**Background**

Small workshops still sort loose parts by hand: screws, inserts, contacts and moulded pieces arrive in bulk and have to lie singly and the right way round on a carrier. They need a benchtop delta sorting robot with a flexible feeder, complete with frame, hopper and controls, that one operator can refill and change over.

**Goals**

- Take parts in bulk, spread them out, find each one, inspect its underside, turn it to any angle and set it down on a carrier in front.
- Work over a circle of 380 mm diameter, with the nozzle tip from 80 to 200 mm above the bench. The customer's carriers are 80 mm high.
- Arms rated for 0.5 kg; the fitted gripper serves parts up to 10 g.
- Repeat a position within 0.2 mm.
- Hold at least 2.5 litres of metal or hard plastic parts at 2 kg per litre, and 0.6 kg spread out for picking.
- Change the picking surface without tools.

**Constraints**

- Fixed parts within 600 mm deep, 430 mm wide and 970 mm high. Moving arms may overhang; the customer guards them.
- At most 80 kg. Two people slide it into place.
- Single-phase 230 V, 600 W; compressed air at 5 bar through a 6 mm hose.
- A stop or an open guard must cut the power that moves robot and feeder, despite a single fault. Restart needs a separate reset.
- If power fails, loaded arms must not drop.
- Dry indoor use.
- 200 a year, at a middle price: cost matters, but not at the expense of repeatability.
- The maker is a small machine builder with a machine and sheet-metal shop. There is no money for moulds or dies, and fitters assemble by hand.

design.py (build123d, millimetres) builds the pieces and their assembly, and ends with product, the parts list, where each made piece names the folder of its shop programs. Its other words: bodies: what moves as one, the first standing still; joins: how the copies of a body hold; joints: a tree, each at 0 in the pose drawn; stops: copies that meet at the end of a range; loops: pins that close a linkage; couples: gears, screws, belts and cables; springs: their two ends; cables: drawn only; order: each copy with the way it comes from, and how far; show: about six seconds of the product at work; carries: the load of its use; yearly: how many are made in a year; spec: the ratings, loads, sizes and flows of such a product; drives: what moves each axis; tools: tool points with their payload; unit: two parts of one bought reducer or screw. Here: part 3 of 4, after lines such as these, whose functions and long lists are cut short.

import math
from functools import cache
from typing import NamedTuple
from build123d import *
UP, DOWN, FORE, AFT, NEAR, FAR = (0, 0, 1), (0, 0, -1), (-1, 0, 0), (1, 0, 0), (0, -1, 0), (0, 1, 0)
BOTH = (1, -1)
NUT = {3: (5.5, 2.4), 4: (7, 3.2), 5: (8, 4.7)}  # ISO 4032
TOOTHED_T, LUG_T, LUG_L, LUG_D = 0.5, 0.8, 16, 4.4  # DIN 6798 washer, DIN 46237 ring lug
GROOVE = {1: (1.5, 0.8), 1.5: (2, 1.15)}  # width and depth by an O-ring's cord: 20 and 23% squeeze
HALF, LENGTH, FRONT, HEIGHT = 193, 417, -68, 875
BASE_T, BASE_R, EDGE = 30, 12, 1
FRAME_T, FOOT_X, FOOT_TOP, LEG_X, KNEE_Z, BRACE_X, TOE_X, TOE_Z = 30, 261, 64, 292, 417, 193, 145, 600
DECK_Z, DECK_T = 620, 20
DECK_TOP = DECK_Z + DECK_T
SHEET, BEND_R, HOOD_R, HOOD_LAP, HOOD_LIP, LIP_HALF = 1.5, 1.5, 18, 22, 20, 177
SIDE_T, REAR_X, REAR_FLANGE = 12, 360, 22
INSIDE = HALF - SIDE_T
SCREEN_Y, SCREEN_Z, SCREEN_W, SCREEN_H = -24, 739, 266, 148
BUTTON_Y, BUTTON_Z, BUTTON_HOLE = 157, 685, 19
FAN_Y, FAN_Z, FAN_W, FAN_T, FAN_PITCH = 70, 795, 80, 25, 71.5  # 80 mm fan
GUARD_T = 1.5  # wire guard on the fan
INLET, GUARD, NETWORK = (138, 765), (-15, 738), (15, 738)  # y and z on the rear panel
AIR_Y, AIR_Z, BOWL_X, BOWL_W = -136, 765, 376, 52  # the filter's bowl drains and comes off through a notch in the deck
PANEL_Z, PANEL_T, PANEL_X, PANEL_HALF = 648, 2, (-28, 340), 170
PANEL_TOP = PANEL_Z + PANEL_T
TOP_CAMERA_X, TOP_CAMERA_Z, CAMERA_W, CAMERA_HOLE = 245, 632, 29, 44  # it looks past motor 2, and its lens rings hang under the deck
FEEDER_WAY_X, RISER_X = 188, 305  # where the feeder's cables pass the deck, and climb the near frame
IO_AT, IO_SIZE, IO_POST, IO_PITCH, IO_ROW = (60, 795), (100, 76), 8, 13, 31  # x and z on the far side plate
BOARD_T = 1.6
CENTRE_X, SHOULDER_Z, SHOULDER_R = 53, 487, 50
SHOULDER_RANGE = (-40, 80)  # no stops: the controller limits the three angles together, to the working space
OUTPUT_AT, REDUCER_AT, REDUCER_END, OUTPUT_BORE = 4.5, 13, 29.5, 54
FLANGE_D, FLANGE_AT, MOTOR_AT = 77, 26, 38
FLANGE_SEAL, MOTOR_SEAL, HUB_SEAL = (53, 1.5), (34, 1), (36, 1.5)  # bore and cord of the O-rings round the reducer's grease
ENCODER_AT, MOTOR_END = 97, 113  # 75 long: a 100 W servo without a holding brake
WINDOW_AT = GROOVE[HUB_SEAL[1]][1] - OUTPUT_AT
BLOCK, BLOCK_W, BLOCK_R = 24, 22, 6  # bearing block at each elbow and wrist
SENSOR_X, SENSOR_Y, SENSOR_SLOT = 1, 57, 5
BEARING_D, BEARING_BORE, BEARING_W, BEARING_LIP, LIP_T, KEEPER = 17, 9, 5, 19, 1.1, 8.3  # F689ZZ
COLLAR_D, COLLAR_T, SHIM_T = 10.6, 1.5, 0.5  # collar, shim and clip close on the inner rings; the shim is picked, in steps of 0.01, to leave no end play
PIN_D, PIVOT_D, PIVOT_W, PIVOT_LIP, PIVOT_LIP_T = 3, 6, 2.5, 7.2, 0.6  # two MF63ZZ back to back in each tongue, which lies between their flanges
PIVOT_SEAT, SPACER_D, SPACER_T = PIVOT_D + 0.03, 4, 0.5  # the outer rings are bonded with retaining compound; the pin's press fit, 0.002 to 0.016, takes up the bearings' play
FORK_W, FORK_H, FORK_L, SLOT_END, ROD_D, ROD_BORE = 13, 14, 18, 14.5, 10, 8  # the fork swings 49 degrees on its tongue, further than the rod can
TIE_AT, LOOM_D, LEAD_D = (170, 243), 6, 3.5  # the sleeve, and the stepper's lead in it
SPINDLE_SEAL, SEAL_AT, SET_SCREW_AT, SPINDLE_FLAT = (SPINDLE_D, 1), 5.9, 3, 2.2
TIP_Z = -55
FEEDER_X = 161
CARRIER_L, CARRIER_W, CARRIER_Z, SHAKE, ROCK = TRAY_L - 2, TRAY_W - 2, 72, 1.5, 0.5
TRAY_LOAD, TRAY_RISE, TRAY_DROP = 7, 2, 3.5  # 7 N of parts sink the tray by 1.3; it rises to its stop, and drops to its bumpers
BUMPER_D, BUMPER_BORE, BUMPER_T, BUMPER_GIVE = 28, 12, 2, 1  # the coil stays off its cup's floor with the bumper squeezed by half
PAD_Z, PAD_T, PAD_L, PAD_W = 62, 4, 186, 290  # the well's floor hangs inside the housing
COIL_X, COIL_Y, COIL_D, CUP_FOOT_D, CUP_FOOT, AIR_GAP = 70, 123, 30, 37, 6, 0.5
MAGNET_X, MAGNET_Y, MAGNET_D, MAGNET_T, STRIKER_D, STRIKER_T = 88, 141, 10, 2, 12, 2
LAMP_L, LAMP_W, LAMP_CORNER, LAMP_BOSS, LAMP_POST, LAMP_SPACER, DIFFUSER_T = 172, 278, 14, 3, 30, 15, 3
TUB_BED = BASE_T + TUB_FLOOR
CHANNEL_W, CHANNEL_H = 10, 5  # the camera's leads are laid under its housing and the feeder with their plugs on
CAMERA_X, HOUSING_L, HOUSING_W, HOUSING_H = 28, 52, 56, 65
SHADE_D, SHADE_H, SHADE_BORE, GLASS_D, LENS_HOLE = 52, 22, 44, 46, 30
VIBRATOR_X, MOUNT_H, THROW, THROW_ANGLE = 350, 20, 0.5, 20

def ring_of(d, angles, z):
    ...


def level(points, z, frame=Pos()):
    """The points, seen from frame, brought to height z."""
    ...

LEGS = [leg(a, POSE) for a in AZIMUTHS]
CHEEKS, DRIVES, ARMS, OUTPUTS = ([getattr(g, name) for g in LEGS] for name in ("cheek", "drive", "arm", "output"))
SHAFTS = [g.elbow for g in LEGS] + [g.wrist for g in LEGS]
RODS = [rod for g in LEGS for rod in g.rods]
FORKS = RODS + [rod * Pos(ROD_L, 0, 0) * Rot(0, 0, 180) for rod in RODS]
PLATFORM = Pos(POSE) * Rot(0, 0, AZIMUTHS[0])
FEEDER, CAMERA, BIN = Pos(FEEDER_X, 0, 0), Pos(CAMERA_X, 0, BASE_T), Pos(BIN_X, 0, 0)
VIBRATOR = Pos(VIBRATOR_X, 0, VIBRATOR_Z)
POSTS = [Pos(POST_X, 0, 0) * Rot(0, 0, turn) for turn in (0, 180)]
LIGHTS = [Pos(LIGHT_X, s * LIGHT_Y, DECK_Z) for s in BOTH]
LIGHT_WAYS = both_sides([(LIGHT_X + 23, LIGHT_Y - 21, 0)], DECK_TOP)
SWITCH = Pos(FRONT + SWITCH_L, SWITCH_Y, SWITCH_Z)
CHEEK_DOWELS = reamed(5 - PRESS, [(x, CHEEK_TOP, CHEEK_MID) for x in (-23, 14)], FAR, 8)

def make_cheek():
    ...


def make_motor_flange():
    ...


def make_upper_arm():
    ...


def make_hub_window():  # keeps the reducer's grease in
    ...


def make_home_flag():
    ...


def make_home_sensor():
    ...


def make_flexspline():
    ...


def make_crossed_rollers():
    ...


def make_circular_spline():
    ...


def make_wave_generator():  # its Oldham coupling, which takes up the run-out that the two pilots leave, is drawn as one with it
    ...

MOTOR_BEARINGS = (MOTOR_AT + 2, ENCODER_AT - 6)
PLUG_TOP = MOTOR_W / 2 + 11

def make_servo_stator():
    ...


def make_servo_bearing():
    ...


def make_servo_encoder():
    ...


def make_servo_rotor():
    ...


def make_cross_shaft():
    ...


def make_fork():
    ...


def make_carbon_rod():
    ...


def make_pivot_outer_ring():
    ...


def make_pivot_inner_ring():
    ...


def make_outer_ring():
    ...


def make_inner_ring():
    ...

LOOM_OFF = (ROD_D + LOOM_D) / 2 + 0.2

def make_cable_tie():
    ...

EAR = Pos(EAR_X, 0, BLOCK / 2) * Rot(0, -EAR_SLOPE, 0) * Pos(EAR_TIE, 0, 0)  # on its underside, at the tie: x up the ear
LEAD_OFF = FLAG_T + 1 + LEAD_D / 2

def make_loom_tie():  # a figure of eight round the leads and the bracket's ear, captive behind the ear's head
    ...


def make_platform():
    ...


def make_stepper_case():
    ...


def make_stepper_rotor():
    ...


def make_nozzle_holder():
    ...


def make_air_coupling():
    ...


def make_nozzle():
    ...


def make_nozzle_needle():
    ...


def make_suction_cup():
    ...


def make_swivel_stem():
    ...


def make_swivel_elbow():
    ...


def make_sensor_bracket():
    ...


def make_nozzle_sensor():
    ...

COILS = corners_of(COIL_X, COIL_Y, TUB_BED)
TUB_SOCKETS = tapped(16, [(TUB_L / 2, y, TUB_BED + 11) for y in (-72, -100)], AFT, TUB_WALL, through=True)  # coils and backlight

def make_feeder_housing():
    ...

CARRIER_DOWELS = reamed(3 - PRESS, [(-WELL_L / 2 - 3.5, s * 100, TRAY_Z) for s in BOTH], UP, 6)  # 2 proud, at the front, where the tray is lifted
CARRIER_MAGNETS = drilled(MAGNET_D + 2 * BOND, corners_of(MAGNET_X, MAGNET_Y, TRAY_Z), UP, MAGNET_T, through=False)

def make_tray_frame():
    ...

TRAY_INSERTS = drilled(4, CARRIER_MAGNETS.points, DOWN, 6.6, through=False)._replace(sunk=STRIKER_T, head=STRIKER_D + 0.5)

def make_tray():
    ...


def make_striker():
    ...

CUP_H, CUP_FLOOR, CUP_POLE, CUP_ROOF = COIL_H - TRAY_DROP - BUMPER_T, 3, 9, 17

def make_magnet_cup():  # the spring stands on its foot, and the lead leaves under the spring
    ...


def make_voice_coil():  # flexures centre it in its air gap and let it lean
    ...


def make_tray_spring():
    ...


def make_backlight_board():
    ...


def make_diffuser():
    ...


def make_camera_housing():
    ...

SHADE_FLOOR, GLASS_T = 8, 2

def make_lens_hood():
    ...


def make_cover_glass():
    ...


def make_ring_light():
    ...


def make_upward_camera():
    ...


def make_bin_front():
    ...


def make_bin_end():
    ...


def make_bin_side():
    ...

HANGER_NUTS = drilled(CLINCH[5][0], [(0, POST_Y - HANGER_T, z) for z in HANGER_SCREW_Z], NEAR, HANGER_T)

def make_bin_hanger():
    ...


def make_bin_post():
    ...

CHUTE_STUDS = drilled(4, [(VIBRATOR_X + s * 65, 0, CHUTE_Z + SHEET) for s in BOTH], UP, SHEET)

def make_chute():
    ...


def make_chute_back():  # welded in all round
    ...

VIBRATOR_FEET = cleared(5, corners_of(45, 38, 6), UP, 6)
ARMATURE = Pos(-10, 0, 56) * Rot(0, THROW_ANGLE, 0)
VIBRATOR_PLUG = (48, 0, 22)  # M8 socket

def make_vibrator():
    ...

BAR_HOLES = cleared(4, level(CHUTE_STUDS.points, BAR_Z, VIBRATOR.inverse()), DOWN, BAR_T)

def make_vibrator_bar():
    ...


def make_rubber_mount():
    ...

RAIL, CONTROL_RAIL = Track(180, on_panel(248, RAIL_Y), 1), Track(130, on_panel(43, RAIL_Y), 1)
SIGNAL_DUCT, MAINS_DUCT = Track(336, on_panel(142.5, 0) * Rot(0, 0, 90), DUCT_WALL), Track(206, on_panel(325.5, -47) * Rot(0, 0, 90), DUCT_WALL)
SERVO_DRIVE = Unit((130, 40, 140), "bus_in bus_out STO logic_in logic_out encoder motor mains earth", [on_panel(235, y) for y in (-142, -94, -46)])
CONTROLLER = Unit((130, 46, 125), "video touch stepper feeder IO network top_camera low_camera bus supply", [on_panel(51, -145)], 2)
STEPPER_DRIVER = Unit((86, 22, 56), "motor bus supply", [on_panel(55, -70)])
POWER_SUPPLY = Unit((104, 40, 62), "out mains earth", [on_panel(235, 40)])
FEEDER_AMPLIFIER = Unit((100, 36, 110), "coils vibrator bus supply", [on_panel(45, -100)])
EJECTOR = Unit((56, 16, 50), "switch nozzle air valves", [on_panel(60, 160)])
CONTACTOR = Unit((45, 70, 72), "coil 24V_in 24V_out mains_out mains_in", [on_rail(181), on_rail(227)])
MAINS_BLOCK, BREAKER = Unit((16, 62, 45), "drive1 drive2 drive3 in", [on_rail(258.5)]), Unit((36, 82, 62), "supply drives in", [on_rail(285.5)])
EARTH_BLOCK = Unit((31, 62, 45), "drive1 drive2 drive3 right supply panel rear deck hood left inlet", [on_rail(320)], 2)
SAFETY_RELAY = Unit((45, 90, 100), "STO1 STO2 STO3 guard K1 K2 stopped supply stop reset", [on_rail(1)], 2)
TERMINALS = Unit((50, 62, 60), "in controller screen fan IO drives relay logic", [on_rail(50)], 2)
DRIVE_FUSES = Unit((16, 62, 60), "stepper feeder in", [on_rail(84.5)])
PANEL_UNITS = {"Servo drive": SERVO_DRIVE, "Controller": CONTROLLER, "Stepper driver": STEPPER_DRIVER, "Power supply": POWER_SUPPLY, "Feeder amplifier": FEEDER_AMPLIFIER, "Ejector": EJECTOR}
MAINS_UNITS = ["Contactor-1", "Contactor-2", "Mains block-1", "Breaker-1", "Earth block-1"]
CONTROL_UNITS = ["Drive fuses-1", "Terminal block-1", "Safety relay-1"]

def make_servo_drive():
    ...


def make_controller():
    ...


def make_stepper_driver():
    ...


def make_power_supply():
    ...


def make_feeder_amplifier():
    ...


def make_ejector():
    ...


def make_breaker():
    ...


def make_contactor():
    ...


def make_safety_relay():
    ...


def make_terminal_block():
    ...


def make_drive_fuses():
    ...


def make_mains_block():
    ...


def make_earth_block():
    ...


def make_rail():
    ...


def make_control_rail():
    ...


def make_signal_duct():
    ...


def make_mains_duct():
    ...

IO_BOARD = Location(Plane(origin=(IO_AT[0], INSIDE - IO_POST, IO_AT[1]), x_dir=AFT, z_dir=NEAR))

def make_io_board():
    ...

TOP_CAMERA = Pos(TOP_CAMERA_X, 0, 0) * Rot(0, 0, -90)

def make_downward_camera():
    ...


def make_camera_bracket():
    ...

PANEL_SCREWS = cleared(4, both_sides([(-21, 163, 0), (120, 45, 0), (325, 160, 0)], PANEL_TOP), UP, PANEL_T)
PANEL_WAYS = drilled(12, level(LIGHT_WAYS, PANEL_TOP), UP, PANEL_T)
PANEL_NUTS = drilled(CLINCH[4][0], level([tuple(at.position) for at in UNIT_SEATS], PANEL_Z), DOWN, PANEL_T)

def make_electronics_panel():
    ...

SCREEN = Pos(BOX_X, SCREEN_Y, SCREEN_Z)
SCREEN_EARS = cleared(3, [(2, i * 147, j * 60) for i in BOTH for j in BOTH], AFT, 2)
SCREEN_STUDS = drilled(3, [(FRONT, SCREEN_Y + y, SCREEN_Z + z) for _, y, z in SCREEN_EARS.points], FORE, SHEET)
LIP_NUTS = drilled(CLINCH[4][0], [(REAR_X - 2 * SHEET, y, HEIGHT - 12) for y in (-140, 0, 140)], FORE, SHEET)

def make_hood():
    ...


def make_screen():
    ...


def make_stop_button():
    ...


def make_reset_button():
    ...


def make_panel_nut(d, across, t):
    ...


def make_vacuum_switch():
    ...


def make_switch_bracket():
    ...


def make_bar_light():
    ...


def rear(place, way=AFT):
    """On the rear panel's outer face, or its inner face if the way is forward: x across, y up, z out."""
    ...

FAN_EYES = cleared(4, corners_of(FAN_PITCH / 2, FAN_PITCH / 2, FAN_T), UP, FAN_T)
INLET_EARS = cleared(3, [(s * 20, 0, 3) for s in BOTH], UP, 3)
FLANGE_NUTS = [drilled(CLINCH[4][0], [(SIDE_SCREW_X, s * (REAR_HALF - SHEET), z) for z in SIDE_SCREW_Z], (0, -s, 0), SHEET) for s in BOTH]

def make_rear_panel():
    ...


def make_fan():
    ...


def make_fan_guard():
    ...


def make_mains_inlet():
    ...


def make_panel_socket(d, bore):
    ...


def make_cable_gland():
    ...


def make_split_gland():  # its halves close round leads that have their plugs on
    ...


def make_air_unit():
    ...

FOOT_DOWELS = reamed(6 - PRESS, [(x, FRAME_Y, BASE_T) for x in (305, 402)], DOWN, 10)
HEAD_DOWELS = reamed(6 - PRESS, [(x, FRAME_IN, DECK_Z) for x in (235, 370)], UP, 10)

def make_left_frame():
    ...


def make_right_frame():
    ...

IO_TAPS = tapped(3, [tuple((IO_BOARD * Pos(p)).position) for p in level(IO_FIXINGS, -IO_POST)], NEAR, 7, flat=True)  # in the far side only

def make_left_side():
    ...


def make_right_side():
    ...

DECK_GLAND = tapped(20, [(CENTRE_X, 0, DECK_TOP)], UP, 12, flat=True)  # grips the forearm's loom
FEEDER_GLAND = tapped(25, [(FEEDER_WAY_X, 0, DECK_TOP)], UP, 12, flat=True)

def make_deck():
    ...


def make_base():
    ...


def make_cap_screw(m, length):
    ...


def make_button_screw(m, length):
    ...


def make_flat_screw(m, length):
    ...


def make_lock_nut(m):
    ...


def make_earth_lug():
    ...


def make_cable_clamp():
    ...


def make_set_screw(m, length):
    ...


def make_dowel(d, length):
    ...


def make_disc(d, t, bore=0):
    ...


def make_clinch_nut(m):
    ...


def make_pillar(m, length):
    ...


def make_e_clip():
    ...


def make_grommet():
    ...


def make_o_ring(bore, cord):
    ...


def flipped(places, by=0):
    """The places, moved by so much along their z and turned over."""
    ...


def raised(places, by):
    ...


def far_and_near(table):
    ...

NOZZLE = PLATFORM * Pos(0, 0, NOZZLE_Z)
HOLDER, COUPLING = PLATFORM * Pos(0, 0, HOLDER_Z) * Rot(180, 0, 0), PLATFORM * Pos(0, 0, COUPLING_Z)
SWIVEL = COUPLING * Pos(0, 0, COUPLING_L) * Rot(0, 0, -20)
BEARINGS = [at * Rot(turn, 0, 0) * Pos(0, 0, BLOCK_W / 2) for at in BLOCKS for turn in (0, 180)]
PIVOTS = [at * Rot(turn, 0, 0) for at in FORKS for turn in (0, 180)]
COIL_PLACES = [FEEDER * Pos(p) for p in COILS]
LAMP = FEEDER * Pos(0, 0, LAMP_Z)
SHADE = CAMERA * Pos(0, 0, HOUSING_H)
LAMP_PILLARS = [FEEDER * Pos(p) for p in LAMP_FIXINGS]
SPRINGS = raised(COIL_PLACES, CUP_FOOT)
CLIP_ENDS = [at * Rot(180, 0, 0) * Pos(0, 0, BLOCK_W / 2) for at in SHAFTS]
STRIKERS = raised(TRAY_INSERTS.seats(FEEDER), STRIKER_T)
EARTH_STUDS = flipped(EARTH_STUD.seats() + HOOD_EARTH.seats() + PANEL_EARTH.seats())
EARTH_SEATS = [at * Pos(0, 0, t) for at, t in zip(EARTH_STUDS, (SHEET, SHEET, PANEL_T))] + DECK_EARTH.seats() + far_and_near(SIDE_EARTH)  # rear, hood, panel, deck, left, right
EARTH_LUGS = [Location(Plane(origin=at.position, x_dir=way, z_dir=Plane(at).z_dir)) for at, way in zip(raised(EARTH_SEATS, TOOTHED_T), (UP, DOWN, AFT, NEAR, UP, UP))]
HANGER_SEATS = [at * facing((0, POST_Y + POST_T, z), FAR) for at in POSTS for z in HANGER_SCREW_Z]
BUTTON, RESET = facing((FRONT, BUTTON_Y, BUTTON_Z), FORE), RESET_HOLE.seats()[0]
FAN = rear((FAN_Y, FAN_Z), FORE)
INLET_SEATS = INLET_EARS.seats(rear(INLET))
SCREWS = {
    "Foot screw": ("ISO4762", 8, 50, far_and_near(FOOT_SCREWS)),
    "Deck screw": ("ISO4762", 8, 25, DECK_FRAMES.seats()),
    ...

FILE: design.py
PLACES = {name: row[3] for name, row in SCREWS.items()} | {
    "Foot dowel": raised(far_and_near(FOOT_DOWELS), -10),
    "Deck dowel": raised(far_and_near(HEAD_DOWELS), -10),
    "Cheek dowel": raised(CHEEK_DOWELS.seats(*CHEEKS), -8),
    "Tray dowel": raised(CARRIER_DOWELS.seats(FEEDER), -CARRIER_DOWELS.depth),
    "Pivot pin": raised(FORKS, -FORK_H / 2),
    "Pivot outer ring": PIVOTS,
    "Pivot spacer": raised(PIVOTS, PIVOT_W),
    "Outer ring": BEARINGS,
    "Shaft shim": CLIP_ENDS,
    "E-clip": raised(CLIP_ENDS, SHIM_T),
    "Tray bumper": raised(COIL_PLACES, CUP_H),
    "Tray magnet": raised(CARRIER_MAGNETS.seats(FEEDER), -MAGNET_T),
    "Tray insert": TRAY_INSERTS.seats(FEEDER),
    "Striker": STRIKERS,
    "Fan nut": raised(FAN_EYES.seats(FAN), GUARD_T),
    "Unit nut": PANEL_NUTS.seats(),
    "Cable clamp": [Pos(RISER_X, FRAME_T - HALF, z) * Rot(-90, 0, 0) for z in (95, 310, 560)],
    "Lamp pillar": LAMP_PILLARS,
    "Lamp spacer": raised(LAMP_PILLARS, LAMP_POST + BOARD_T),
    "Feeder socket": TUB_SOCKETS.seats(FEEDER),
    "Board standoff": IO_TAPS.seats(),
    "Panel pillar": raised(PANEL_SCREWS.seats(), DECK_TOP - PANEL_TOP),
    "Rubber mount": raised(VIBRATOR_FEET.seats(VIBRATOR), -VIBRATOR_FEET.depth - MOUNT_H),
    "Mount nut": VIBRATOR_FEET.seats(VIBRATOR),
    "Chute stud": flipped(CHUTE_STUDS.seats()),
    "Chute nut": BAR_HOLES.seats(VIBRATOR),
    "Hanger nut": HANGER_NUTS.seats(*POSTS),
    "Hanger washer": HANGER_SEATS,
    "Screen stud": flipped(SCREEN_STUDS.seats()),
    "Screen nut": SCREEN_EARS.seats(SCREEN),
    "Hood nut": LIP_NUTS.seats(),
    "Flange nut": [at for table in FLANGE_NUTS for at in table.seats()],
    "Inlet nut": flipped(INLET_SEATS, -INLET_EARS.depth - SHEET),
    "Earth stud": EARTH_STUDS,
    "Earth washer": EARTH_SEATS,
    "Earth lug": EARTH_LUGS,
    "Earth nut": raised(EARTH_LUGS[:3], LUG_T),
    "Grommet": PANEL_WAYS.seats(),
    "Button nut": flipped([BUTTON], -SHEET) + flipped([RESET], -SIDE_T),
    "Gland nut": [rear(NETWORK, FORE)],
    "Socket nut": [rear(GUARD, FORE)],
}


def screws(name):
    standard, m, length, places = SCREWS[name]
    screw = {"ISO4762": make_cap_screw, "ISO7380": make_button_screw, "ISO4026": make_set_screw, "ISO10642": make_flat_screw}[standard](m, length)
    return [at * screw for at in places]


def make_nut(m):
    return make_panel_nut(m, *NUT[m])


if __name__ == "__main__":
    assembly = Compound(children=[
        Pos() * make_base(),  # Base-1
        Pos() * make_left_frame(),  # Left frame-1
        Pos() * make_right_frame(),  # Right frame-1
        Pos() * make_deck(),  # Deck-1
        Pos() * make_left_side(),  # Left side-1
        Pos() * make_right_side(),  # Right side-1
        Pos() * make_hood(),  # Hood-1
        Pos() * make_rear_panel(),  # Rear panel-1
        *[at * make_cheek() for at in CHEEKS],  # Cheek
        *[at * make_motor_flange() for at in DRIVES],  # Motor flange
        *[at * make_o_ring(*FLANGE_SEAL) for at in raised(DRIVES, REDUCER_END + GROOVE[FLANGE_SEAL[1]][1] / 2)],  # Flange seal
        *[at * make_o_ring(*MOTOR_SEAL) for at in raised(DRIVES, MOTOR_AT - GROOVE[MOTOR_SEAL[1]][1] / 2)],  # Motor seal
        *[at * make_o_ring(*HUB_SEAL) for at in raised(ARMS, (WINDOW_AT - OUTPUT_AT) / 2)],  # Hub seal
        *[at * make_servo_stator() for at in DRIVES],  # Servo stator
        *[at * make_servo_rotor() for at in DRIVES],  # Servo rotor
        *[at * Pos(0, 0, z) * make_servo_bearing() for at in DRIVES for z in MOTOR_BEARINGS],  # Servo bearing
        *[at * make_servo_encoder() for at in DRIVES],  # Servo encoder
        *[at * make_flexspline() for at in DRIVES],  # Flexspline
        *[at * make_crossed_rollers() for at in DRIVES],  # Crossed rollers
        *[at * make_circular_spline() for at in OUTPUTS],  # Circular spline
        *[at * make_wave_generator() for at in DRIVES],  # Wave generator
        *[at * make_upper_arm() for at in ARMS],  # Upper arm
        *[at * make_hub_window() for at in raised(ARMS, WINDOW_AT)],  # Hub window
        *[at * make_home_flag() for at in ARMS],  # Home flag
        *[at * make_home_sensor() for at in CHEEKS],  # Home sensor

        *[at * make_outer_ring() for at in BEARINGS],  # Outer ring
        *[at * make_inner_ring() for at in BEARINGS],  # Inner ring
        *[at * make_cross_shaft() for at in SHAFTS],  # Cross shaft
        *[at * make_e_clip() for at in PLACES["E-clip"]],  # E-clip
        *[at * make_disc(11, SHIM_T, BEARING_BORE + 0.1) for at in PLACES["Shaft shim"]],  # Shaft shim
        *[at * make_pivot_outer_ring() for at in PIVOTS],  # Pivot outer ring
        *[at * make_pivot_inner_ring() for at in PIVOTS],  # Pivot inner ring
        *[at * make_disc(SPACER_D, SPACER_T, PIN_D + 0.1) for at in PLACES["Pivot spacer"]],  # Pivot spacer
        *[at * make_fork() for at in FORKS],  # Fork
        *[at * make_dowel(PIN_D, FORK_H) for at in PLACES["Pivot pin"]],  # Pivot pin
        *[at * make_carbon_rod() for at in RODS],  # Carbon rod
        *[RODS[1] * Pos(x, 0, 0) * make_cable_tie() for x in TIE_AT],  # Cable tie
        PLATFORM * make_platform(),  # Platform-1
        PLATFORM * make_stepper_case(),  # Stepper case-1
        PLATFORM * make_stepper_rotor(),  # Stepper rotor-1
        HOLDER * make_nozzle_holder(),  # Nozzle holder-1
        *[at * make_o_ring(*SPINDLE_SEAL) for at in raised([HOLDER, COUPLING], SEAL_AT)],  # Spindle seal
        NOZZLE * make_nozzle(),  # Nozzle-1
        NOZZLE * make_nozzle_needle(),  # Nozzle needle-1
        PLATFORM * Pos(0, 0, TIP_Z) * make_suction_cup(),  # Suction cup-1
        COUPLING * make_air_coupling(),  # Air coupling-1
        SWIVEL * make_swivel_stem(),  # Swivel stem-1
        SWIVEL * make_swivel_elbow(),  # Swivel elbow-1
        PLATFORM * make_sensor_bracket(),  # Sensor bracket-1
        PLATFORM * make_nozzle_sensor(),  # Nozzle sensor-1
        PLATFORM * EAR * make_loom_tie(),  # Loom tie-1
        FEEDER * make_feeder_housing(),  # Feeder housing-1
        *[at * make_magnet_cup() for at in COIL_PLACES],  # Magnet cup
        *[at * make_voice_coil() for at in COIL_PLACES],  # Voice coil
        *[at * make_tray_spring() for at in SPRINGS],  # Tray spring
        *[at * make_disc(BUMPER_D, BUMPER_T, BUMPER_BORE) for at in PLACES["Tray bumper"]],  # Tray bumper
        *[at * make_panel_socket(16, 10) for at in PLACES["Feeder socket"]],  # Feeder socket
        LAMP * make_backlight_board(),  # Backlight board-1
        LAMP * Pos(0, 0, BOARD_T + LAMP_SPACER) * make_diffuser(),  # Diffuser-1
        FEEDER * make_tray_frame(),  # Tray frame-1
        FEEDER * make_tray(),  # Tray-1
        *[at * make_disc(MAGNET_D, MAGNET_T) for at in PLACES["Tray magnet"]],  # Tray magnet
        *[at * make_disc(TRAY_INSERTS.d, -4, 3) for at in PLACES["Tray insert"]],  # Tray insert
        *[at * make_striker() for at in STRIKERS],  # Striker
        CAMERA * make_camera_housing(),  # Camera housing-1
        CAMERA * make_upward_camera(),  # Upward camera-1
        SHADE * make_lens_hood(),  # Lens hood-1
        SHADE * Pos(0, 0, SHADE_FLOOR) * make_ring_light(),  # Ring light-1
        SHADE * Pos(0, 0, SHADE_H - 4) * make_cover_glass(),  # Cover glass-1
        VIBRATOR * make_vibrator(),  # Vibrator-1
        VIBRATOR * make_vibrator_bar(),  # Vibrator bar-1
        *[at * make_rubber_mount() for at in PLACES["Rubber mount"]],  # Rubber mount
        Pos() * make_chute(),  # Chute-1
        Pos() * make_chute_back(),  # Chute back-1
        BIN * make_bin_end(),  # Bin end-1
        BIN * Rot(0, 0, 180) * make_bin_front(),  # Bin front-1
        *[BIN * Rot(0, 0, turn) * make_bin_side() for turn in (90, 270)],  # Bin side
        *[at * make_bin_hanger() for at in POSTS],  # Bin hanger
        *[at * make_bin_post() for at in POSTS],  # Bin post
        SCREEN * make_screen(),  # Screen-1
        BUTTON * make_stop_button(),  # Stop button-1
        RESET * make_reset_button(),  # Reset button-1
        SWITCH * make_vacuum_switch(),  # Vacuum switch-1
        SWITCH * make_switch_bracket(),  # Switch bracket-1
        *[at * make_bar_light() for at in LIGHTS],  # Bar light
        Pos() * make_electronics_panel(),  # Electronics panel-1
        *[at * make_servo_drive() for at in SERVO_DRIVE.at],  # Servo drive
        CONTROLLER.at[0] * make_controller(),  # Controller-1
        STEPPER_DRIVER.at[0] * make_stepper_driver(),  # Stepper driver-1
        POWER_SUPPLY.at[0] * make_power_supply(),  # Power supply-1
        FEEDER_AMPLIFIER.at[0] * make_feeder_amplifier(),  # Feeder amplifier-1
        EJECTOR.at[0] * make_ejector(),  # Ejector-1
        RAIL.at * make_rail(),  # Rail-1
        CONTROL_RAIL.at * make_control_rail(),  # Control rail-1
        SIGNAL_DUCT.at * make_signal_duct(),  # Signal duct-1
        MAINS_DUCT.at * make_mains_duct(),  # Mains duct-1
        BREAKER.at[0] * make_breaker(),  # Breaker-1
        *[at * make_contactor() for at in CONTACTOR.at],  # Contactor
        MAINS_BLOCK.at[0] * make_mains_block(),  # Mains block-1
        EARTH_BLOCK.at[0] * make_earth_block(),  # Earth block-1
        DRIVE_FUSES.at[0] * make_drive_fuses(),  # Drive fuses-1
        SAFETY_RELAY.at[0] * make_safety_relay(),  # Safety relay-1
        TERMINALS.at[0] * make_terminal_block(),  # Terminal block-1
        IO_BOARD * make_io_board(),  # IO board-1
        TOP_CAMERA * make_downward_camera(),  # Downward camera-1
        TOP_CAMERA * make_camera_bracket(),  # Camera bracket-1
        FAN * make_fan(),  # Fan-1
        FAN * Pos(0, 0, FAN_T) * make_fan_guard(),  # Fan guard-1
        rear(INLET) * make_mains_inlet(),  # Mains inlet-1
        rear(NETWORK) * make_panel_socket(20, 14),  # Network socket-1
        rear(GUARD) * make_panel_socket(16, 10),  # Guard socket-1
        DECK_GLAND.seats()[0] * make_cable_gland(),  # Cable gland-1
        FEEDER_GLAND.seats()[0] * make_split_gland(),  # Split gland-1
        *[at * make_cable_clamp() for at in PLACES["Cable clamp"]],  # Cable clamp
        rear((AIR_Y, AIR_Z)) * make_air_unit(),  # Air unit-1
        *[at * make_dowel(6, 20) for at in PLACES["Foot dowel"]],  # Foot dowel
        *[at * make_dowel(6, 20) for at in PLACES["Deck dowel"]],  # Deck dowel
        *[at * make_dowel(5, 16) for at in PLACES["Cheek dowel"]],  # Cheek dowel
        *[at * make_dowel(3, 8) for at in PLACES["Tray dowel"]],  # Tray dowel
        *[at * make_pillar(3, LAMP_POST) for at in PLACES["Lamp pillar"]],  # Lamp pillar
        *[at * make_disc(6, LAMP_SPACER, 3.2) for at in PLACES["Lamp spacer"]],  # Lamp spacer
        *[at * make_pillar(3, IO_POST) for at in PLACES["Board standoff"]],  # Board standoff
        *[at * make_earth_lug() for at in EARTH_LUGS],  # Earth lug
        *[at * make_pillar(4, PANEL_Z - DECK_TOP) for at in PLACES["Panel pillar"]],  # Panel pillar
        *[at * make_disc(4, 20) for at in PLACES["Chute stud"]],  # Chute stud
        *[at * make_disc(3, 10) for at in PLACES["Screen stud"]],  # Screen stud
        *[at * make_disc(4, 12) for at in PLACES["Earth stud"]],  # Earth stud
        *[at * make_disc(10, 1, 5.3) for at in PLACES["Hanger washer"]],  # Hanger washer
        *[at * make_disc(8, TOOTHED_T, 4.3) for at in PLACES["Earth washer"]],  # Earth washer
        *[at * make_grommet() for at in PLACES["Grommet"]],  # Grommet
        *[at * make_lock_nut(5) for at in PLACES["Mount nut"]],  # Mount nut
        *[at * make_lock_nut(4) for at in PLACES["Chute nut"]],  # Chute nut
        *[at * make_lock_nut(4) for at in PLACES["Fan nut"]],  # Fan nut
        *[at * make_clinch_nut(4) for at in PLACES["Unit nut"]],  # Unit nut
        *[at * make_nut(3) for at in PLACES["Screen nut"]],  # Screen nut
        *[at * make_nut(3) for at in PLACES["Inlet nut"]],  # Inlet nut
        *[at * make_nut(4) for at in PLACES["Earth nut"]],  # Earth nut
        *[at * make_clinch_nut(5) for at in PLACES["Hanger nut"]],  # Hanger nut
        *[at * make_clinch_nut(4) for at in PLACES["Hood nut"]],  # Hood nut
        *[at * make_clinch_nut(4) for at in PLACES["Flange nut"]],  # Flange nut
        *[at * make_panel_nut(BUTTON_HOLE, 22, 3) for at in PLACES["Button nut"]],  # Button nut
        *[at * make_panel_nut(20, 24, 4) for at in PLACES["Gland nut"]],  # Gland nut
        *[at * make_panel_nut(16, 19, 3) for at in PLACES["Socket nut"]],  # Socket nut
        *screws("Foot screw"),  # Foot screw
        *screws("Deck screw"),  # Deck screw
        *screws("Side screw"),  # Side screw
        *screws("Cheek screw"),  # Cheek screw
        *screws("Light screw"),  # Light screw
        *screws("Reducer screw"),  # Reducer screw
        *screws("Motor screw"),  # Motor screw
        *screws("Generator screw"),  # Generator screw
        *screws("Hub screw"),  # Hub screw
        *screws("Flag screw"),  # Flag screw
        *screws("Sensor screw"),  # Sensor screw
        *screws("Keeper screw"),  # Keeper screw
        *screws("Stepper screw"),  # Stepper screw
        *screws("Feeler screw"),  # Feeler screw
        *screws("Holder set screw"),  # Holder set screw
        *screws("Coupling set screw"),  # Coupling set screw
        *screws("Feeder screw"),  # Feeder screw
        *screws("Cup screw"),  # Cup screw
        *screws("Coil screw"),  # Coil screw
        *screws("Striker screw"),  # Striker screw
        *screws("Diffuser screw"),  # Diffuser screw
        *screws("Housing screw"),  # Housing screw
        *screws("Camera screw"),  # Camera screw
        *screws("Lens hood screw"),  # Lens hood screw
        *screws("Post screw"),  # Post screw
        *screws("Hanger screw"),  # Hanger screw
        *screws("Panel screw"),  # Panel screw
        *screws("Unit screw"),  # Unit screw
        *screws("Earth screw"),  # Earth screw
        *screws("Board screw"),  # Board screw
        *screws("Switch screw"),  # Switch screw
        *screws("Cover screw"),  # Cover screw
        *screws("Fan screw"),  # Fan screw
        *screws("Air unit screw"),  # Air unit screw
        *screws("Inlet screw"),  # Inlet screw
        *screws("Wall screw"),  # Wall screw
    ])


# ---------------------------------------------------------------- bodies and joints

def named(name, *numbers):
    return [f"{name}-{n}" for n in numbers or range(1, len(PLACES[name]) + 1)]


def share(name, i, each):
    """The i-th lot of that many copies."""
    return named(name, *range((i - 1) * each + 1, i * each + 1))


def axis_of(at, way=UP):
    return [round(v, 9) for v in (at * Pos(way)).position - at.position]


def pin(at, way=UP):
    return {"at": list(at.position), "axis": axis_of(at, way)}


def shaft_body(n):
    return named("Cross shaft", n) + share("Inner ring", n, 2) + named("Shaft shim", n) + named("E-clip", n) + share("Pivot outer ring", n, 4)


def block_parts(n):
    return share("Outer ring", n, 2) + share("Keeper screw", n, 4)


def servo_fixed(i):
    return [f"{name}-{i}" for name in ("Servo stator", "Servo encoder")] + share("Servo bearing", i, 2)


BODIES = {
    "frame": ["Base-1"],
    "platform": ["Platform-1", "Stepper case-1", "Sensor bracket-1", "Nozzle sensor-1", "Loom tie-1", "Swivel elbow-1", *named("Stepper screw"), *named("Feeler screw"), *block_parts(4), *block_parts(5), *block_parts(6)],
    "nozzle": ["Stepper rotor-1", "Nozzle holder-1", "Nozzle-1", "Nozzle needle-1", "Suction cup-1", "Air coupling-1", "Swivel stem-1", "Holder set screw-1", "Coupling set screw-1",
               *named("Spindle seal", 1, 2)],
    "tray": ["Tray frame-1", "Tray-1", *share("Voice coil", 1, 4), *named("Coil screw"), *named("Tray dowel"), *named("Tray magnet"), *named("Tray insert"), *named("Striker"),
             *named("Striker screw")],
    "chute": ["Chute-1", "Chute back-1", "Vibrator bar-1", *named("Chute stud"), *named("Chute nut")],
}
JOINTS, LOOPS = [], []
for i, g in enumerate(LEGS, 1):
    BODIES[f"arm {i}"] = [f"{name}-{i}" for name in ("Upper arm", "Circular spline", "Hub window", "Hub seal", "Home flag")] + share("Hub screw", i, 8) + share("Flag screw", i, 2) + block_parts(i)
    BODIES[f"rotor {i}"] = [f"{name}-{i}" for name in ("Servo rotor", "Wave generator", "Generator screw")]
    BODIES[f"elbow {i}"], BODIES[f"wrist {i}"] = shaft_body(i), shaft_body(i + 3)
    JOINTS += [{"name": f"shoulder {i}", "type": "hinge", "on": "frame", "moves": f"arm {i}", **pin(g.drive), "range": [round(end - g.angle, 1) for end in SHOULDER_RANGE]},
               {"name": f"rotor {i}", "type": "hinge", "on": "frame", "moves": f"rotor {i}", **pin(g.drive * Pos(0, 0, MOTOR_AT))},
               {"name": f"elbow {i}", "type": "hinge", "on": f"arm {i}", "moves": f"elbow {i}", **pin(g.elbow)}]
    for n, rod in ((2 * i - 1, f"rod {i}a"), (2 * i, f"rod {i}b")):
        BODIES[rod] = [f"Carbon rod-{n}", *named("Fork", n, n + 6), *named("Pivot pin", n, n + 6),
                       *[copy for name in ("Pivot inner ring", "Pivot spacer") for k in (n, n + 6) for copy in share(name, k, 2)]]
        JOINTS.append({"name": f"{rod} swing", "type": "hinge", "on": f"elbow {i}", "moves": rod, **pin(FORKS[n - 1])})
    JOINTS.append({"name": f"knuckle {i}", "type": "hinge", "on": f"rod {i}a", "moves": f"wrist {i}", **pin(FORKS[2 * i + 4])})
    LOOPS.append({"between": [f"rod {i}b", f"wrist {i}"], **pin(FORKS[2 * i + 5])})
    if i == 1:
        JOINTS.append({"name": "wrist 1", "type": "hinge", "on": "wrist 1", "moves": "platform", **pin(g.wrist)})
    else:  # one at each of the shaft's two bearings
        LOOPS += [{"between": [f"wrist {i}", "platform"], **pin(g.wrist * Pos(0, 0, s * (BLOCK_W - BEARING_W) / 2))} for s in BOTH]
BODIES["rod 1b"] += named("Cable tie", 1, 2)
JOINTS += [{"name": "nozzle", "type": "hinge", "on": "platform", "moves": "nozzle", **pin(PLATFORM), "range": [-180, 180]},
           # The coils heave the tray in step, and pitch it out of step, which walks parts from the chute into the robot's reach; it rolls likewise, with no joint for it
           {"name": "tray", "type": "turn-slide", "on": "frame", "moves": "tray", **pin(FEEDER * Pos(0, 0, PAD_Z)), "about": list(FAR), "range": {"slide": [-TRAY_DROP, TRAY_RISE], "turn": [-ROCK, ROCK]}},
           {"name": "chute", "type": "slide", "on": "frame", "moves": "chute", **pin(VIBRATOR * ARMATURE, FORE), "range": [-THROW, THROW]}]

JOINS = [
    *[[f"{name}-{n}", "Left frame-1" if n < 3 else "Right frame-1", "press"] for name in ("Foot dowel", "Deck dowel") for n in range(1, 5)],
    *[[f"Cheek dowel-{n}", f"Cheek-{(n + 1) // 2}", "press"] for n in range(1, 7)],
    *[[f"Outer ring-{n}", f"Upper arm-{(n + 1) // 2}" if n < 7 else "Platform-1", "press"] for n in range(1, 13)],
    *[[f"Pivot outer ring-{n}", f"Cross shaft-{(n + 3) // 4}", "glue"] for n in range(1, 25)],  # each pair cures in line on a gauge pin
    *[[f"Pivot pin-{(n + 1) // 2}", f"Pivot inner ring-{n}", "press"] for n in range(1, 25)],  # the far spacer backs both rings
    *[[f"Pivot pin-{n}", f"Fork-{n}", "press"] for n in range(1, 13)],
    *[[f"Carbon rod-{(n - 1) % 6 + 1}", f"Fork-{n}", "glue"] for n in range(1, 13)],  # epoxy, in a length jig
    *[[tie, "Carbon rod-2", "tie"] for tie in named("Cable tie", 1, 2)], ["Loom tie-1", "Sensor bracket-1", "tie"],
    ["Suction cup-1", "Nozzle needle-1", "press"],  # stretched over the barb
    *[[f"Tray bumper-{n}", f"Magnet cup-{n}", "glue"] for n in range(1, 5)],  # self-adhesive
    *[[dowel, "Tray frame-1", "press"] for dowel in named("Tray dowel")],
    *[[magnet, "Tray frame-1", "glue"] for magnet in named("Tray magnet")],
    *[[insert, "Tray-1", "press"] for insert in named("Tray insert")],  # knurled, and melted in
    *[[magnet, striker, "magnet"] for magnet, striker in zip(named("Tray magnet"), named("Striker"))],  # 4 x 12 N, against 20 N at the coils' peak; 28 N lifts the front edge
    ["Ring light-1", "Lens hood-1", "glue"], ["Cover glass-1", "Lens hood-1", "glue"],
    *[[end, f"Bin side-{n}", "weld"] for end in ("Bin end-1", "Bin front-1") for n in (1, 2)], ["Chute back-1", "Chute-1", "weld"],  # TIG corner seams, ground smooth
    *[[f"Bin hanger-{n}", f"Bin side-{n}", "weld"] for n in (1, 2)],  # TIG, lapped
    *[[f"Hanger nut-{n}", f"Bin hanger-{(n + 1) // 2}", "press"] for n in range(1, 5)],
    *[[stud, "Chute-1", "press"] for stud in named("Chute stud")],
    *[[part, "Hood-1", "press"] for part in named("Screen stud") + named("Hood nut") + ["Earth stud-2"]],
    *[[part, "Rear panel-1", "press"] for part in named("Flange nut") + ["Earth stud-1"]],
    *[[part, "Electronics panel-1", "press"] for part in named("Unit nut") + ["Earth stud-3"]],
    *[[clamp, "Right frame-1", "glue"] for clamp in named("Cable clamp")],  # self-adhesive
    *[[unit, "Rail-1", "clamp"] for unit in MAINS_UNITS], *[[unit, "Control rail-1", "clamp"] for unit in CONTROL_UNITS],
]


# ---------------------------------------------------------------- order of assembly

def put(copies, way=None, travel=0):
    return {"put": copies if isinstance(copies, list) else [copies]} | ({"from": list(way), "travel": travel} if way else {})


def driven(name, *numbers, travel=None, way=UP):
    """Steps that bring screws, nuts and pins along their own axes; those that come the same way share a step."""
    steps = {}
    for n in numbers or range(1, len(PLACES[name]) + 1):
        steps.setdefault(tuple(round(v, 6) + 0.0 for v in axis_of(PLACES[name][n - 1], way)), []).append(f"{name}-{n}")
    return [put(copies, axis, travel or SCREWS[name][2] + 6) for axis, copies in steps.items()]


def lot(i, each):
    return range((i - 1) * each + 1, i * each + 1)


def group(name, steps, way, travel):
    return [{"group": name, "steps": steps}, put(f"@{name}", way, travel)]


def shaft_steps(n):
    """Two bearings and their keepers; the cross shaft, up to its collar; its shim and clip; the pivot bearings, from both faces of each tongue."""
    steps = [put([f"Outer ring-{k}", f"Inner ring-{k}"], axis_of(BEARINGS[k - 1]), 8) for k in lot(n, 2)] + driven("Keeper screw", *lot(n, 4))
    steps += [put(f"Cross shaft-{n}", axis_of(SHAFTS[n - 1]), 50), *driven("Shaft shim", n, travel=26), *driven("E-clip", n, travel=14, way=FORE)]
    return steps + [put([f"Pivot outer ring-{k}", f"Pivot inner ring-{k}"], axis_of(PIVOTS[k - 1]), 6) for k in lot(n, 4)]


def shoulder_steps(i):
    g = LEGS[i - 1]
    out, back = axis_of(g.drive), axis_of(g.cheek)
    motor = [put(f"Motor flange-{i}"), put(f"Motor seal-{i}", out, 5), put(servo_fixed(i) + [f"Servo rotor-{i}"], out, 30), *driven("Motor screw", *lot(i, 2), travel=80),
             put(f"Wave generator-{i}", back, 20), *driven("Generator screw", i), put(f"Flange seal-{i}", back, 30)]
    arm = [put(f"Upper arm-{i}"), put(f"Hub window-{i}", out, 8), put(f"Hub seal-{i}", out, 8), put(f"Home flag-{i}", axis_of(g.arm, FAR), 10), *driven("Flag screw", *lot(i, 2)), *shaft_steps(i)]
    return [put(f"Cheek-{i}"), *driven("Cheek dowel", *lot(i, 2), travel=12), put([f"{name}-{i}" for name in ("Flexspline", "Crossed rollers", "Circular spline")], out, 30),
            *group(f"motor {i}", motor, out, 30), *driven("Reducer screw", *lot(i, 8), travel=110),
            *group(f"upper arm {i}", arm, back, 20), *driven("Hub screw", *lot(i, 8)), put(f"Home sensor-{i}", axis_of(g.cheek, FAR), 20), *driven("Sensor screw", *lot(i, 2))]


def sleeve_steps(name, n, way):
    return group(name.lower(), [put(f"{name}-1"), put(f"Spindle seal-{n}", tuple(-v for v in way), 10)], way, 12)


def earth_steps(n):
    """A toothed washer and one ring lug, on a stud or under a screw."""
    stack = driven("Earth washer", n, travel=14) + driven("Earth lug", n, travel=14)
    return driven("Earth stud", n, travel=15, way=DOWN) + stack + driven("Earth nut", n, travel=14) if n <= len(EARTH_STUDS) else stack + driven("Earth screw", n - len(EARTH_STUDS))


def pin_steps(*pins, travel):
    """A fitter's comb slides both spacers into the fork, and holds them until the pin is in."""
    return [put(share("Pivot spacer", n, 2), axis_of(FORKS[n - 1], FORE), 10) for n in pins] + driven("Pivot pin", *pins, travel=travel)


def rod_steps(n, pins):
    rod = [put(f"Carbon rod-{n}"), put(f"Fork-{n}", axis_of(RODS[n - 1], FORE), 16), put(f"Fork-{n + 6}", axis_of(RODS[n - 1], AFT), 16)]
    return group(f"rod {n}", rod, axis_of(LEGS[(n - 1) // 2].frame, FAR if n % 2 else NEAR), 20) + pin_steps(*pins, travel=30)


FOREARM_STEPS = [
    *rod_steps(1, [1]), *rod_steps(2, [2]),
    *group("platform", [put("Platform-1"), *shaft_steps(4), *shaft_steps(5), *shaft_steps(6), put(["Stepper case-1", "Stepper rotor-1"], UP, 40), *driven("Stepper screw"),
                        *sleeve_steps("Nozzle holder", 1, DOWN), *driven("Holder set screw"), put(["Nozzle-1", "Nozzle needle-1"], DOWN, 8), put("Suction cup-1", DOWN, 6),
                        *sleeve_steps("Air coupling", 2, UP), *driven("Coupling set screw"),
                        *group("nozzle sensor", [put("Sensor bracket-1"), put("Nozzle sensor-1", axis_of(PLATFORM, FORE), 8), *driven("Feeler screw", 1, 2)], UP, 30),
                        *driven("Feeler screw", 3, 4), put(["Swivel stem-1", "Swivel elbow-1"], UP, 8)], axis_of(RODS[0], AFT), 15),
    *pin_steps(7, 8, travel=14), *[step for n in (3, 4, 5, 6) for step in rod_steps(n, [n, n + 6])],
]
ORDER = [
    put("Base-1"),
    *group("upward camera", [put("Camera housing-1"), put("Lens hood-1", UP, 10), *driven("Lens hood screw", travel=75), put("Upward camera-1", DOWN, 70), *driven("Camera screw", 1, 2),
                             put("Ring light-1", UP, 20), put("Cover glass-1", UP, 8)], UP, 30),
    *driven("Housing screw", travel=75),
    *group("feeder", [put("Feeder housing-1"), *[put([f"Magnet cup-{n}", f"Voice coil-{n}"], UP, 40) for n in range(1, 5)], *driven("Cup screw"), *driven("Tray bumper", travel=10),
                      put(share("Tray spring", 1, 4), UP, 40), *driven("Feeder socket", travel=22),
                      *group("tray frame", [put("Tray frame-1"), *driven("Tray dowel", travel=10), *driven("Tray magnet", travel=6)], UP, 20),
                      *driven("Coil screw")], UP, 100),
    *driven("Feeder screw", travel=70), *driven("Lamp pillar", travel=60), put("Backlight board-1", UP, 20), *driven("Lamp spacer", travel=12), put("Diffuser-1", UP, 20), *driven("Diffuser screw"),
    *group("tray", [put("Tray-1"), *driven("Tray insert", travel=8), *driven("Striker", travel=4), *driven("Striker screw")], UP, 40),
    *driven("Rubber mount", travel=12), put(["Vibrator-1", "Vibrator bar-1"], UP, 20), *driven("Mount nut", travel=10),
    *group("chute", [put("Chute-1"), put("Chute back-1", AFT, 10), *driven("Chute stud", travel=24, way=DOWN)], UP, 24), *driven("Chute nut", travel=12),
    put(named("Bin post", 1, 2), UP, 160), *driven("Post screw"),
    *group("bin", [put("Bin side-1"), put("Bin end-1", AFT, 20), put("Bin front-1", FORE, 30), put("Bin side-2", NEAR, 20),
                   *[step for n in (1, 2) for step in group(f"hanger {n}", [put(f"Bin hanger-{n}"), *driven("Hanger nut", *lot(n, 2), travel=4)], DOWN, 20)]], UP, 80),
    *driven("Hanger washer", travel=5), *driven("Hanger screw"),
    *[step for n, frame in enumerate(("Left frame", "Right frame"), 1) for step in group(frame.lower(), [put(f"{frame}-1"), *driven("Foot dowel", *lot(n, 2), travel=14)], UP, 30)],
    *driven("Foot screw", 1, 3),
    *[{"put": [f"Foot screw-{n}"], "path": [[0, 0, 55], [0, s * 30, 0]]} for n, s in ((2, 1), (4, -1))], *driven("Deck dowel", travel=14), *driven("Cable clamp", travel=12),
    *group("head", [put("Deck-1"), put(["Left side-1", "Right side-1"], UP, 20), *driven("Side screw"), *earth_steps(5), *earth_steps(6),
                    put("Reset button-1", FAR, 35), *driven("Button nut", 2, travel=20),
                    *[step for i in (1, 2, 3) for step in group(f"shoulder {i}", shoulder_steps(i), DOWN, 200) + driven("Cheek screw", *lot(i, 2))],
                    put(named("Bar light", 1, 2), DOWN, 10), *driven("Light screw"),
                    *group("vacuum switch", [put("Switch bracket-1"), put("Vacuum switch-1", FORE, 40), *driven("Switch screw", 1, 2)], DOWN, 20), *driven("Switch screw", 3, 4), *FOREARM_STEPS], UP, 200),
    *driven("Deck screw"),
    {"put": [*named("Cable tie", 1, 2), "Loom tie-1"], "in_place": "tied"},
    *driven("Panel pillar", travel=10), put(["Cable gland-1", "Split gland-1"], UP, 12), *earth_steps(4),
    *group("electrics", [put("Electronics panel-1"), *driven("Unit nut", travel=4), *earth_steps(3), *driven("Grommet", travel=6),
                         put(["Rail-1", "Control rail-1", "Signal duct-1", "Mains duct-1"], UP, 10),
                         put([f"{name}-{n}" for name, unit in PANEL_UNITS.items() for n in range(1, len(unit.at) + 1)], UP, 20), *driven("Unit screw"),
                         *[put(unit, AFT, 190) for unit in MAINS_UNITS], *[put(unit, FORE, 140) for unit in CONTROL_UNITS]], UP, 240),  # their clips snap on from above
    *group("downward camera", [put("Camera bracket-1"), put("Downward camera-1", FORE, 10), *driven("Camera screw", 3, 4)], UP, 70), *driven("Panel screw"),
    *driven("Board standoff", travel=10), put("IO board-1", NEAR, 10), *driven("Board screw"),
    *group("rear panel", [put("Rear panel-1"), *driven("Flange nut", travel=4), *earth_steps(1), put("Fan-1", FORE, 10), put("Fan guard-1", FORE, 10), *driven("Fan screw"), *driven("Fan nut", travel=12),
                          put(["Mains inlet-1", "Network socket-1", "Guard socket-1", "Air unit-1"], AFT, 30),
                          *driven("Inlet screw"), *driven("Inlet nut", travel=10), *driven("Gland nut", travel=20), *driven("Socket nut", travel=20), *driven("Air unit screw")], AFT, 90),
    *driven("Wall screw"),  # the panel's leads are now connected from above, earth first, with the box still open
    {"group": "hood", "steps": [put("Hood-1"), *driven("Hood nut", travel=4), *earth_steps(2), *driven("Screen stud", travel=14, way=DOWN), put("Screen-1", AFT, 20), *driven("Screen nut", travel=10),
                                put("Stop button-1", FORE, 35), *driven("Button nut", 1, travel=35)]},
    {"put": ["@hood"], "path": [[-100, 0, 0], [0, 0, 260]]},  # 100 short of home a hand reaches its plugs, on their service loops
    *driven("Cover screw"),
]


# ---------------------------------------------------------------- cables

def run(d, finish, *corners):
    """A fixed cable along straight runs, with round bends."""
    points = [Vector(p) for p in corners]
    legs = [b - a for a, b in zip(points, points[1:])]
    through = [(points[0], legs[0])]
    for k, (here, before, after) in enumerate(zip(points[1:], legs, legs[1:])):
        reach = min(5 * d, before.length * (0.95 if k == 0 else 0.48), after.length * (0.95 if k == len(legs) - 2 else 0.48))
        through += [(here - before.normalized() * reach, before), (here + after.normalized() * reach, after)]
    through.append((points[-1], legs[-1]))
    return {"d": d, "finish": finish, "through": [["frame", list(p), list(way.normalized())] for p, way in through]}


def over(a, b, z):
    """Corners from a up to height z, across, and down to b."""
    a, b = Vector(a), Vector(b)
    return [a, Vector(a.X, a.Y, z), Vector(b.X, b.Y, z), b]


def sweep_on(cable, *stops):
    """The cable, led on in a free curve through (body, point), or (body, point, direction) where a tie or a plug aims it."""
    points, through = [Vector(cable["through"][-1][1])] + [Vector(stop[1]) for stop in stops], []
    for k, (body, _, *aim) in enumerate(stops, 1):
        way = Vector(*aim) if aim else (points[k] - points[k - 1]).normalized() + (points[k + 1] - points[k]).normalized()
        through.append([body, list(points[k]), list(way.normalized())])
    return cable | {"through": cable["through"] + through}


def spot(at, *point):
    return (at * Pos(*point)).position


BLACK_CORD, MAINS, EARTH, LOW_VOLT, SIGNAL, HOSE = "black rubber", "brown plastic", "green plastic", "blue plastic", "grey plastic", "#d8dbe0 plastic"
ARCH = 17  # a lead rises so far from its plug before it turns; all stay under the hood's lip


def rise(point, more=0):
    """Corners from a plug straight up."""
    return [Vector(point), Vector(point) + Vector(0, 0, ARCH + more)]


def lead(unit, name, copy=0):
    """From a unit's plug; each lead turns at its own height."""
    return rise(unit.plug(name, copy), 3 * unit.plugs.split().index(name) // unit.rows)


def down_to(z, *corners):
    """The corners, entered from height z straight above the last."""
    return [*map(Vector, corners), Vector(*tuple(corners[-1])[:2], z)]


def io_lead(name):
    """From a socket of the I/O board: supply and outputs in the upper row, inputs in the lower, the controller between."""
    rows = {IO_ROW: "supply bar1 valves bar2 backlight ring".split(), -IO_ROW: "home1 home2 home3 nozzle held stopped".split(), 0: ["controller"]}
    row, k = next((row, names.index(name)) for row, names in rows.items() if name in names)
    x = IO_PITCH * (k - (len(rows[row]) - 1) / 2)
    return [spot(IO_BOARD, x, row, BOARD_T), spot(IO_BOARD, x, row, 42 - 4 * k)]


def lug_lead(n, *corners):
    return [spot(EARTH_LUGS[n], LUG_L, 0, LUG_D / 2 + 0.2), *map(Vector, corners)]


def jumper(d, finish, a, b, more=0):
    """A short lead between neighbours."""
    return run(d, finish, *over(a, b, max(a.Z, b.Z) + ARCH + more))


def ducted(duct, leads):
    """Each of leads, (d, finish, corners from one end, corners from the other), drops into the duct and has a lane of its own there."""
    middle, reach, cables = duct.at.position, duct.length / 2 - 6, []
    for n, (d, finish, a, b) in enumerate(leads):
        x, z = middle.X + 5.4 * (n % 4 - 1.5), PANEL_TOP + 9 + 5 * (n // 4)
        (ya, za), (yb, zb) = ((min(max(end[-1].Y, middle.Y - reach), middle.Y + reach), end[-1].Z) for end in (a, b))
        if abs(yb - ya) < 6.5 * d:  # room for both bends
            ya = yb - math.copysign(6.5 * d, yb - middle.Y)
        cables.append(run(d, finish, *a, (x, ya, za), (x, ya, z), (x, yb, z), (x, yb, zb), *b[::-1]))
    return cables


def motor_cable(i, plug, r, z):
    """Shielded, over the signal duct and through the deck."""
    frame, along = LEGS[i].frame, MOTOR_END - 12
    return run(5.5, BLACK_CORD, *over(SERVO_DRIVE.plug(plug, i), spot(frame, r, 46, DECK_Z - 32), z), spot(frame, SHOULDER_R - 6 + r, along - 4, SHOULDER_Z + PLUG_TOP + 16),
               spot(frame, SHOULDER_R - 5 + r, along, SHOULDER_Z + PLUG_TOP))


def home_lead(i):
    top = spot(LEGS[i].cheek, SENSOR_X, SENSOR_Y + 6, 0)
    return down_to(740 + 4 * i, top, top + Vector(0, 0, 12), spot(LEGS[i - 1].frame, 2, 53, DECK_Z - 40))


def forearm_cable(cable, slack=(), *ends):
    """On from the deck's gland, in a slack loop clear of the arm, and along a rod; then through the points of a second loop, which swings with the rod, to its ends on the platform."""
    frame, rod = LEGS[0].frame, RODS[1]
    loop = [("frame", spot(frame, *p)) for p in ((21, -30, 413), (64, -85, 424), (100, -105, 430))]
    along = [("rod 1b", spot(rod, x, y, -LOOM_OFF - off)) for x, y, off in ((105, -36, 7), (TIE_AT[0] - 20, -3, 0))]
    ties = [("rod 1b", spot(rod, x, 0, -LOOM_OFF), axis_of(rod, AFT)) for x in (*TIE_AT, TIE_AT[1] + 2)]
    return sweep_on(cable, *loop, *along, *ties, *[("rod 1b", spot(rod, *p)) for p in slack], *[("platform", *end) for end in ends])


def riser(k, z, *ends):
    """From the base up the inside of the near frame, under the deck and through the split gland."""
    x, y = RISER_X + (-8, -2.5, 2, 6, 9.7)[k], FRAME_T - HALF + 4.8
    way = Vector(ring_of(10, [72 * k], 0)[0]) + Vector(FEEDER_WAY_X, 0, DECK_Z - 20)
    return down_to(735 + 4 * k, *ends, (x, tuple(ends[-1])[1], z), (x, y, z), (x, y, way.Z), way)


def under_feeder(k, *ends):
    """From the upward camera's housing, through the channel under the feeder."""
    y, z = 5 * k - 2.5, BASE_T + CHANNEL_H / 2
    return riser(3 + k, z, *(spot(CAMERA, x, y, high) for x, high in ends), (CAMERA_X + HOUSING_L / 2 + 4, y, z), (RISER_X - 22 + 5 * k, y, z), (RISER_X - 22 + 5 * k, -60, z))

def coil_lead(k):
    """From the cup's foot to the feeder's socket."""
    x, y, _ = COILS[k]
    way, z = Vector(math.copysign(1, x), math.copysign(1, y)).normalized(), TUB_BED + CUP_FOOT / 2
    socket = spot(PLACES["Feeder socket"][0], *ring_of(5, [90 * k], -18)[0])
    return [*(spot(FEEDER, *(Vector(x, y, z) - way * r)) for r in (CUP_FOOT_D / 2, 45 + 4 * k)), Vector(FEEDER_X + COIL_X / 2, socket.Y, socket.Z), socket]


def screen_lead(y):
    """With a service loop, as the stop button and the hood's earth have."""
    return [*rise(spot(SCREEN, 19, y, 86)), *(Vector(x, SCREEN_Y + y, z) for x, z in ((-16, SCREEN_Z + 86 + ARCH), (-16, 730), (14, 730), (14, 846)))]


def service_loop(start, x=320, swing=(0, 0, 100), width=30):
    """Corners of a lead from the rear panel: forward to x, then out by swing and back. On such loops the panel can stand 150 off, and its earth leads go taut last."""
    start = Vector(start)
    near, far = (Vector(x - ahead, start.Y, start.Z) for ahead in (0, width))
    return [start, near, near + Vector(swing), far + Vector(swing), far]


CARRIER_MIDDLE = (CENTRE_X, 0, 440)
LEAD_SLACK, TUBE_SLACK = [(267, -14, -13), (277, -13, -17)], [(271, -18, -12), (281, -17, -23)]  # seen from rod 1b
LEAD_TIE = spot(PLATFORM * EAR, 0, 0, LEAD_OFF), axis_of(PLATFORM * EAR, FORE)
FEEDER_PLUGS = [spot(at, 0, 0, 14) for at in PLACES["Feeder socket"]]
INLET_LIVE, INLET_EARTH = (spot(rear(INLET), 0, s * 12, -22) for s in BOTH)
AIR_PORT = spot(rear((AIR_Y, AIR_Z)), 0, 18, -14)
SIGNAL_LEADS = [
    (2, BLACK_CORD, io_lead("nozzle"), down_to(728, CARRIER_MIDDLE)),
    (5, LOW_VOLT, lead(POWER_SUPPLY, "out"), lead(TERMINALS, "in")),
    (4, LOW_VOLT, lead(TERMINALS, "controller"), lead(CONTROLLER, "supply")),
    (4, LOW_VOLT, lead(TERMINALS, "screen"), screen_lead(12)),
    (4, LOW_VOLT, lead(TERMINALS, "IO"), io_lead("supply")),
    (4, LOW_VOLT, lead(TERMINALS, "logic"), lead(SERVO_DRIVE, "logic_in", 0)),
    *[(1.5, colour, lead(TERMINALS, "fan"), [spot(FAN, -FAN_W / 2, 25 + s, 12), *service_loop(spot(FAN, -FAN_W / 2 - 12, 25 + s, 12), 274, (0, -95, 0), 20)])
      for s, colour in zip(BOTH, ("red plastic", LOW_VOLT))],
    (4, LOW_VOLT, lead(DRIVE_FUSES, "stepper"), lead(STEPPER_DRIVER, "supply")),
    (4, LOW_VOLT, lead(DRIVE_FUSES, "feeder"), lead(FEEDER_AMPLIFIER, "supply")),
    *[(4, SIGNAL, lead(SAFETY_RELAY, f"STO{i + 1}"), lead(SERVO_DRIVE, "STO", i)) for i in range(3)],
    *[(4, SIGNAL, lead(SAFETY_RELAY, f"K{i + 1}"), lead(CONTACTOR, "coil", i)) for i in range(2)],
    (4, SIGNAL, lead(SAFETY_RELAY, "guard"), service_loop(spot(rear(GUARD), 0, 0, -18))),
    (3, SIGNAL, lead(SAFETY_RELAY, "stopped"), io_lead("stopped")),
    (5, SIGNAL, lead(CONTROLLER, "video"), screen_lead(0)),
    (4, SIGNAL, lead(CONTROLLER, "touch"), screen_lead(-12)),
    (5, SIGNAL, lead(CONTROLLER, "IO"), io_lead("controller")),
    (4, SIGNAL, lead(CONTROLLER, "network"), service_loop(spot(rear(NETWORK), 0, 0, -18))),
    (4, SIGNAL, lead(CONTROLLER, "top_camera"), rise((TOP_CAMERA_X, 0, TOP_CAMERA_Z + 52), 24)),
    *[(3, HOSE, io_lead(f"home{i + 1}"), home_lead(i)) for i in range(3)],
    *[(4, BLACK_CORD, io_lead(f"bar{i + 1}"), down_to(735, p)) for i, p in enumerate(level(LIGHT_WAYS, DECK_Z))],
    (6, BLACK_CORD, lead(FEEDER_AMPLIFIER, "coils"), riser(0, FEEDER_PLUGS[0].Z, FEEDER_PLUGS[0])),
    (4, BLACK_CORD, io_lead("backlight"), riser(1, FEEDER_PLUGS[1].Z, FEEDER_PLUGS[1])),
    (4, BLACK_CORD, lead(FEEDER_AMPLIFIER, "vibrator"), riser(2, BASE_T + 2, plug := spot(VIBRATOR, *VIBRATOR_PLUG), (413, 0, plug.Z), (413, 0, BASE_T + 2), (413, -108, BASE_T + 2))),
    (4, BLACK_CORD, lead(CONTROLLER, "low_camera"), under_feeder(0, (15.5, 6.5), (21, 6.5))),
    (2, BLACK_CORD, io_lead("ring"), under_feeder(1, (14.8, HOUSING_H + SHADE_FLOOR + 2), (13, HOUSING_H), (13, 31), (17.3, 27.5), (17.3, 6))),
]
MAINS_LEADS = [
    *[(5, MAINS, rise(MAINS_BLOCK.plug(f"drive{i + 1}"), 16), lead(SERVO_DRIVE, "mains", i)) for i in range(3)],
    *[(3, EARTH, lead(EARTH_BLOCK, f"drive{i + 1}"), lead(SERVO_DRIVE, "earth", i)) for i in range(3)],
    (3, EARTH, lead(EARTH_BLOCK, "right"), lug_lead(5, (326, 3 - INSIDE, 745))),
]
IN_SIGNAL_DUCT = ducted(SIGNAL_DUCT, SIGNAL_LEADS)
CABLES = [
    *ducted(MAINS_DUCT, MAINS_LEADS),
    run(5, MAINS, *service_loop(INLET_LIVE, 318, (0, 0, 75), 42), *down_to(750, BREAKER.plug("in"))[::-1]),
    *[run(3, EARTH, *corners, *down_to(corners[-1].Z, EARTH_BLOCK.plug(name))[::-1]) for name, corners in {
        "inlet": [INLET_EARTH, *(INLET_EARTH + Vector(p) for p in ((-108, 0, 0), (-108, 16, 18), (-36, 16, 18)))],
        "rear": lug_lead(0, *service_loop((355, 85, 742), width=22)[:-1], (298, 85, 780)),
        "hood": lug_lead(1, (354, 168, 700), (334, 168, 700), (334, 168, 800), (304, 160, 800)), "panel": lug_lead(2, (290, 157, 653), (290, 157, 745)),
        "deck": lug_lead(3, (349, 108, 643), (349, 108, 730)), "left": lug_lead(4, (326, INSIDE - 3, 738))}.items()],
    jumper(3, EARTH, EARTH_BLOCK.plug("supply"), POWER_SUPPLY.plug("earth"), 8),
    jumper(5, MAINS, BREAKER.plug("supply"), POWER_SUPPLY.plug("mains"), 12),
    jumper(5, MAINS, BREAKER.plug("drives"), CONTACTOR.plug("mains_in", 0), 12),
    jumper(5, MAINS, CONTACTOR.plug("mains_out", 0), CONTACTOR.plug("mains_in", 1)),
    jumper(5, MAINS, CONTACTOR.plug("mains_out", 1), MAINS_BLOCK.plug("in")),
    jumper(4, LOW_VOLT, TERMINALS.plug("drives"), CONTACTOR.plug("24V_in", 0), 12),
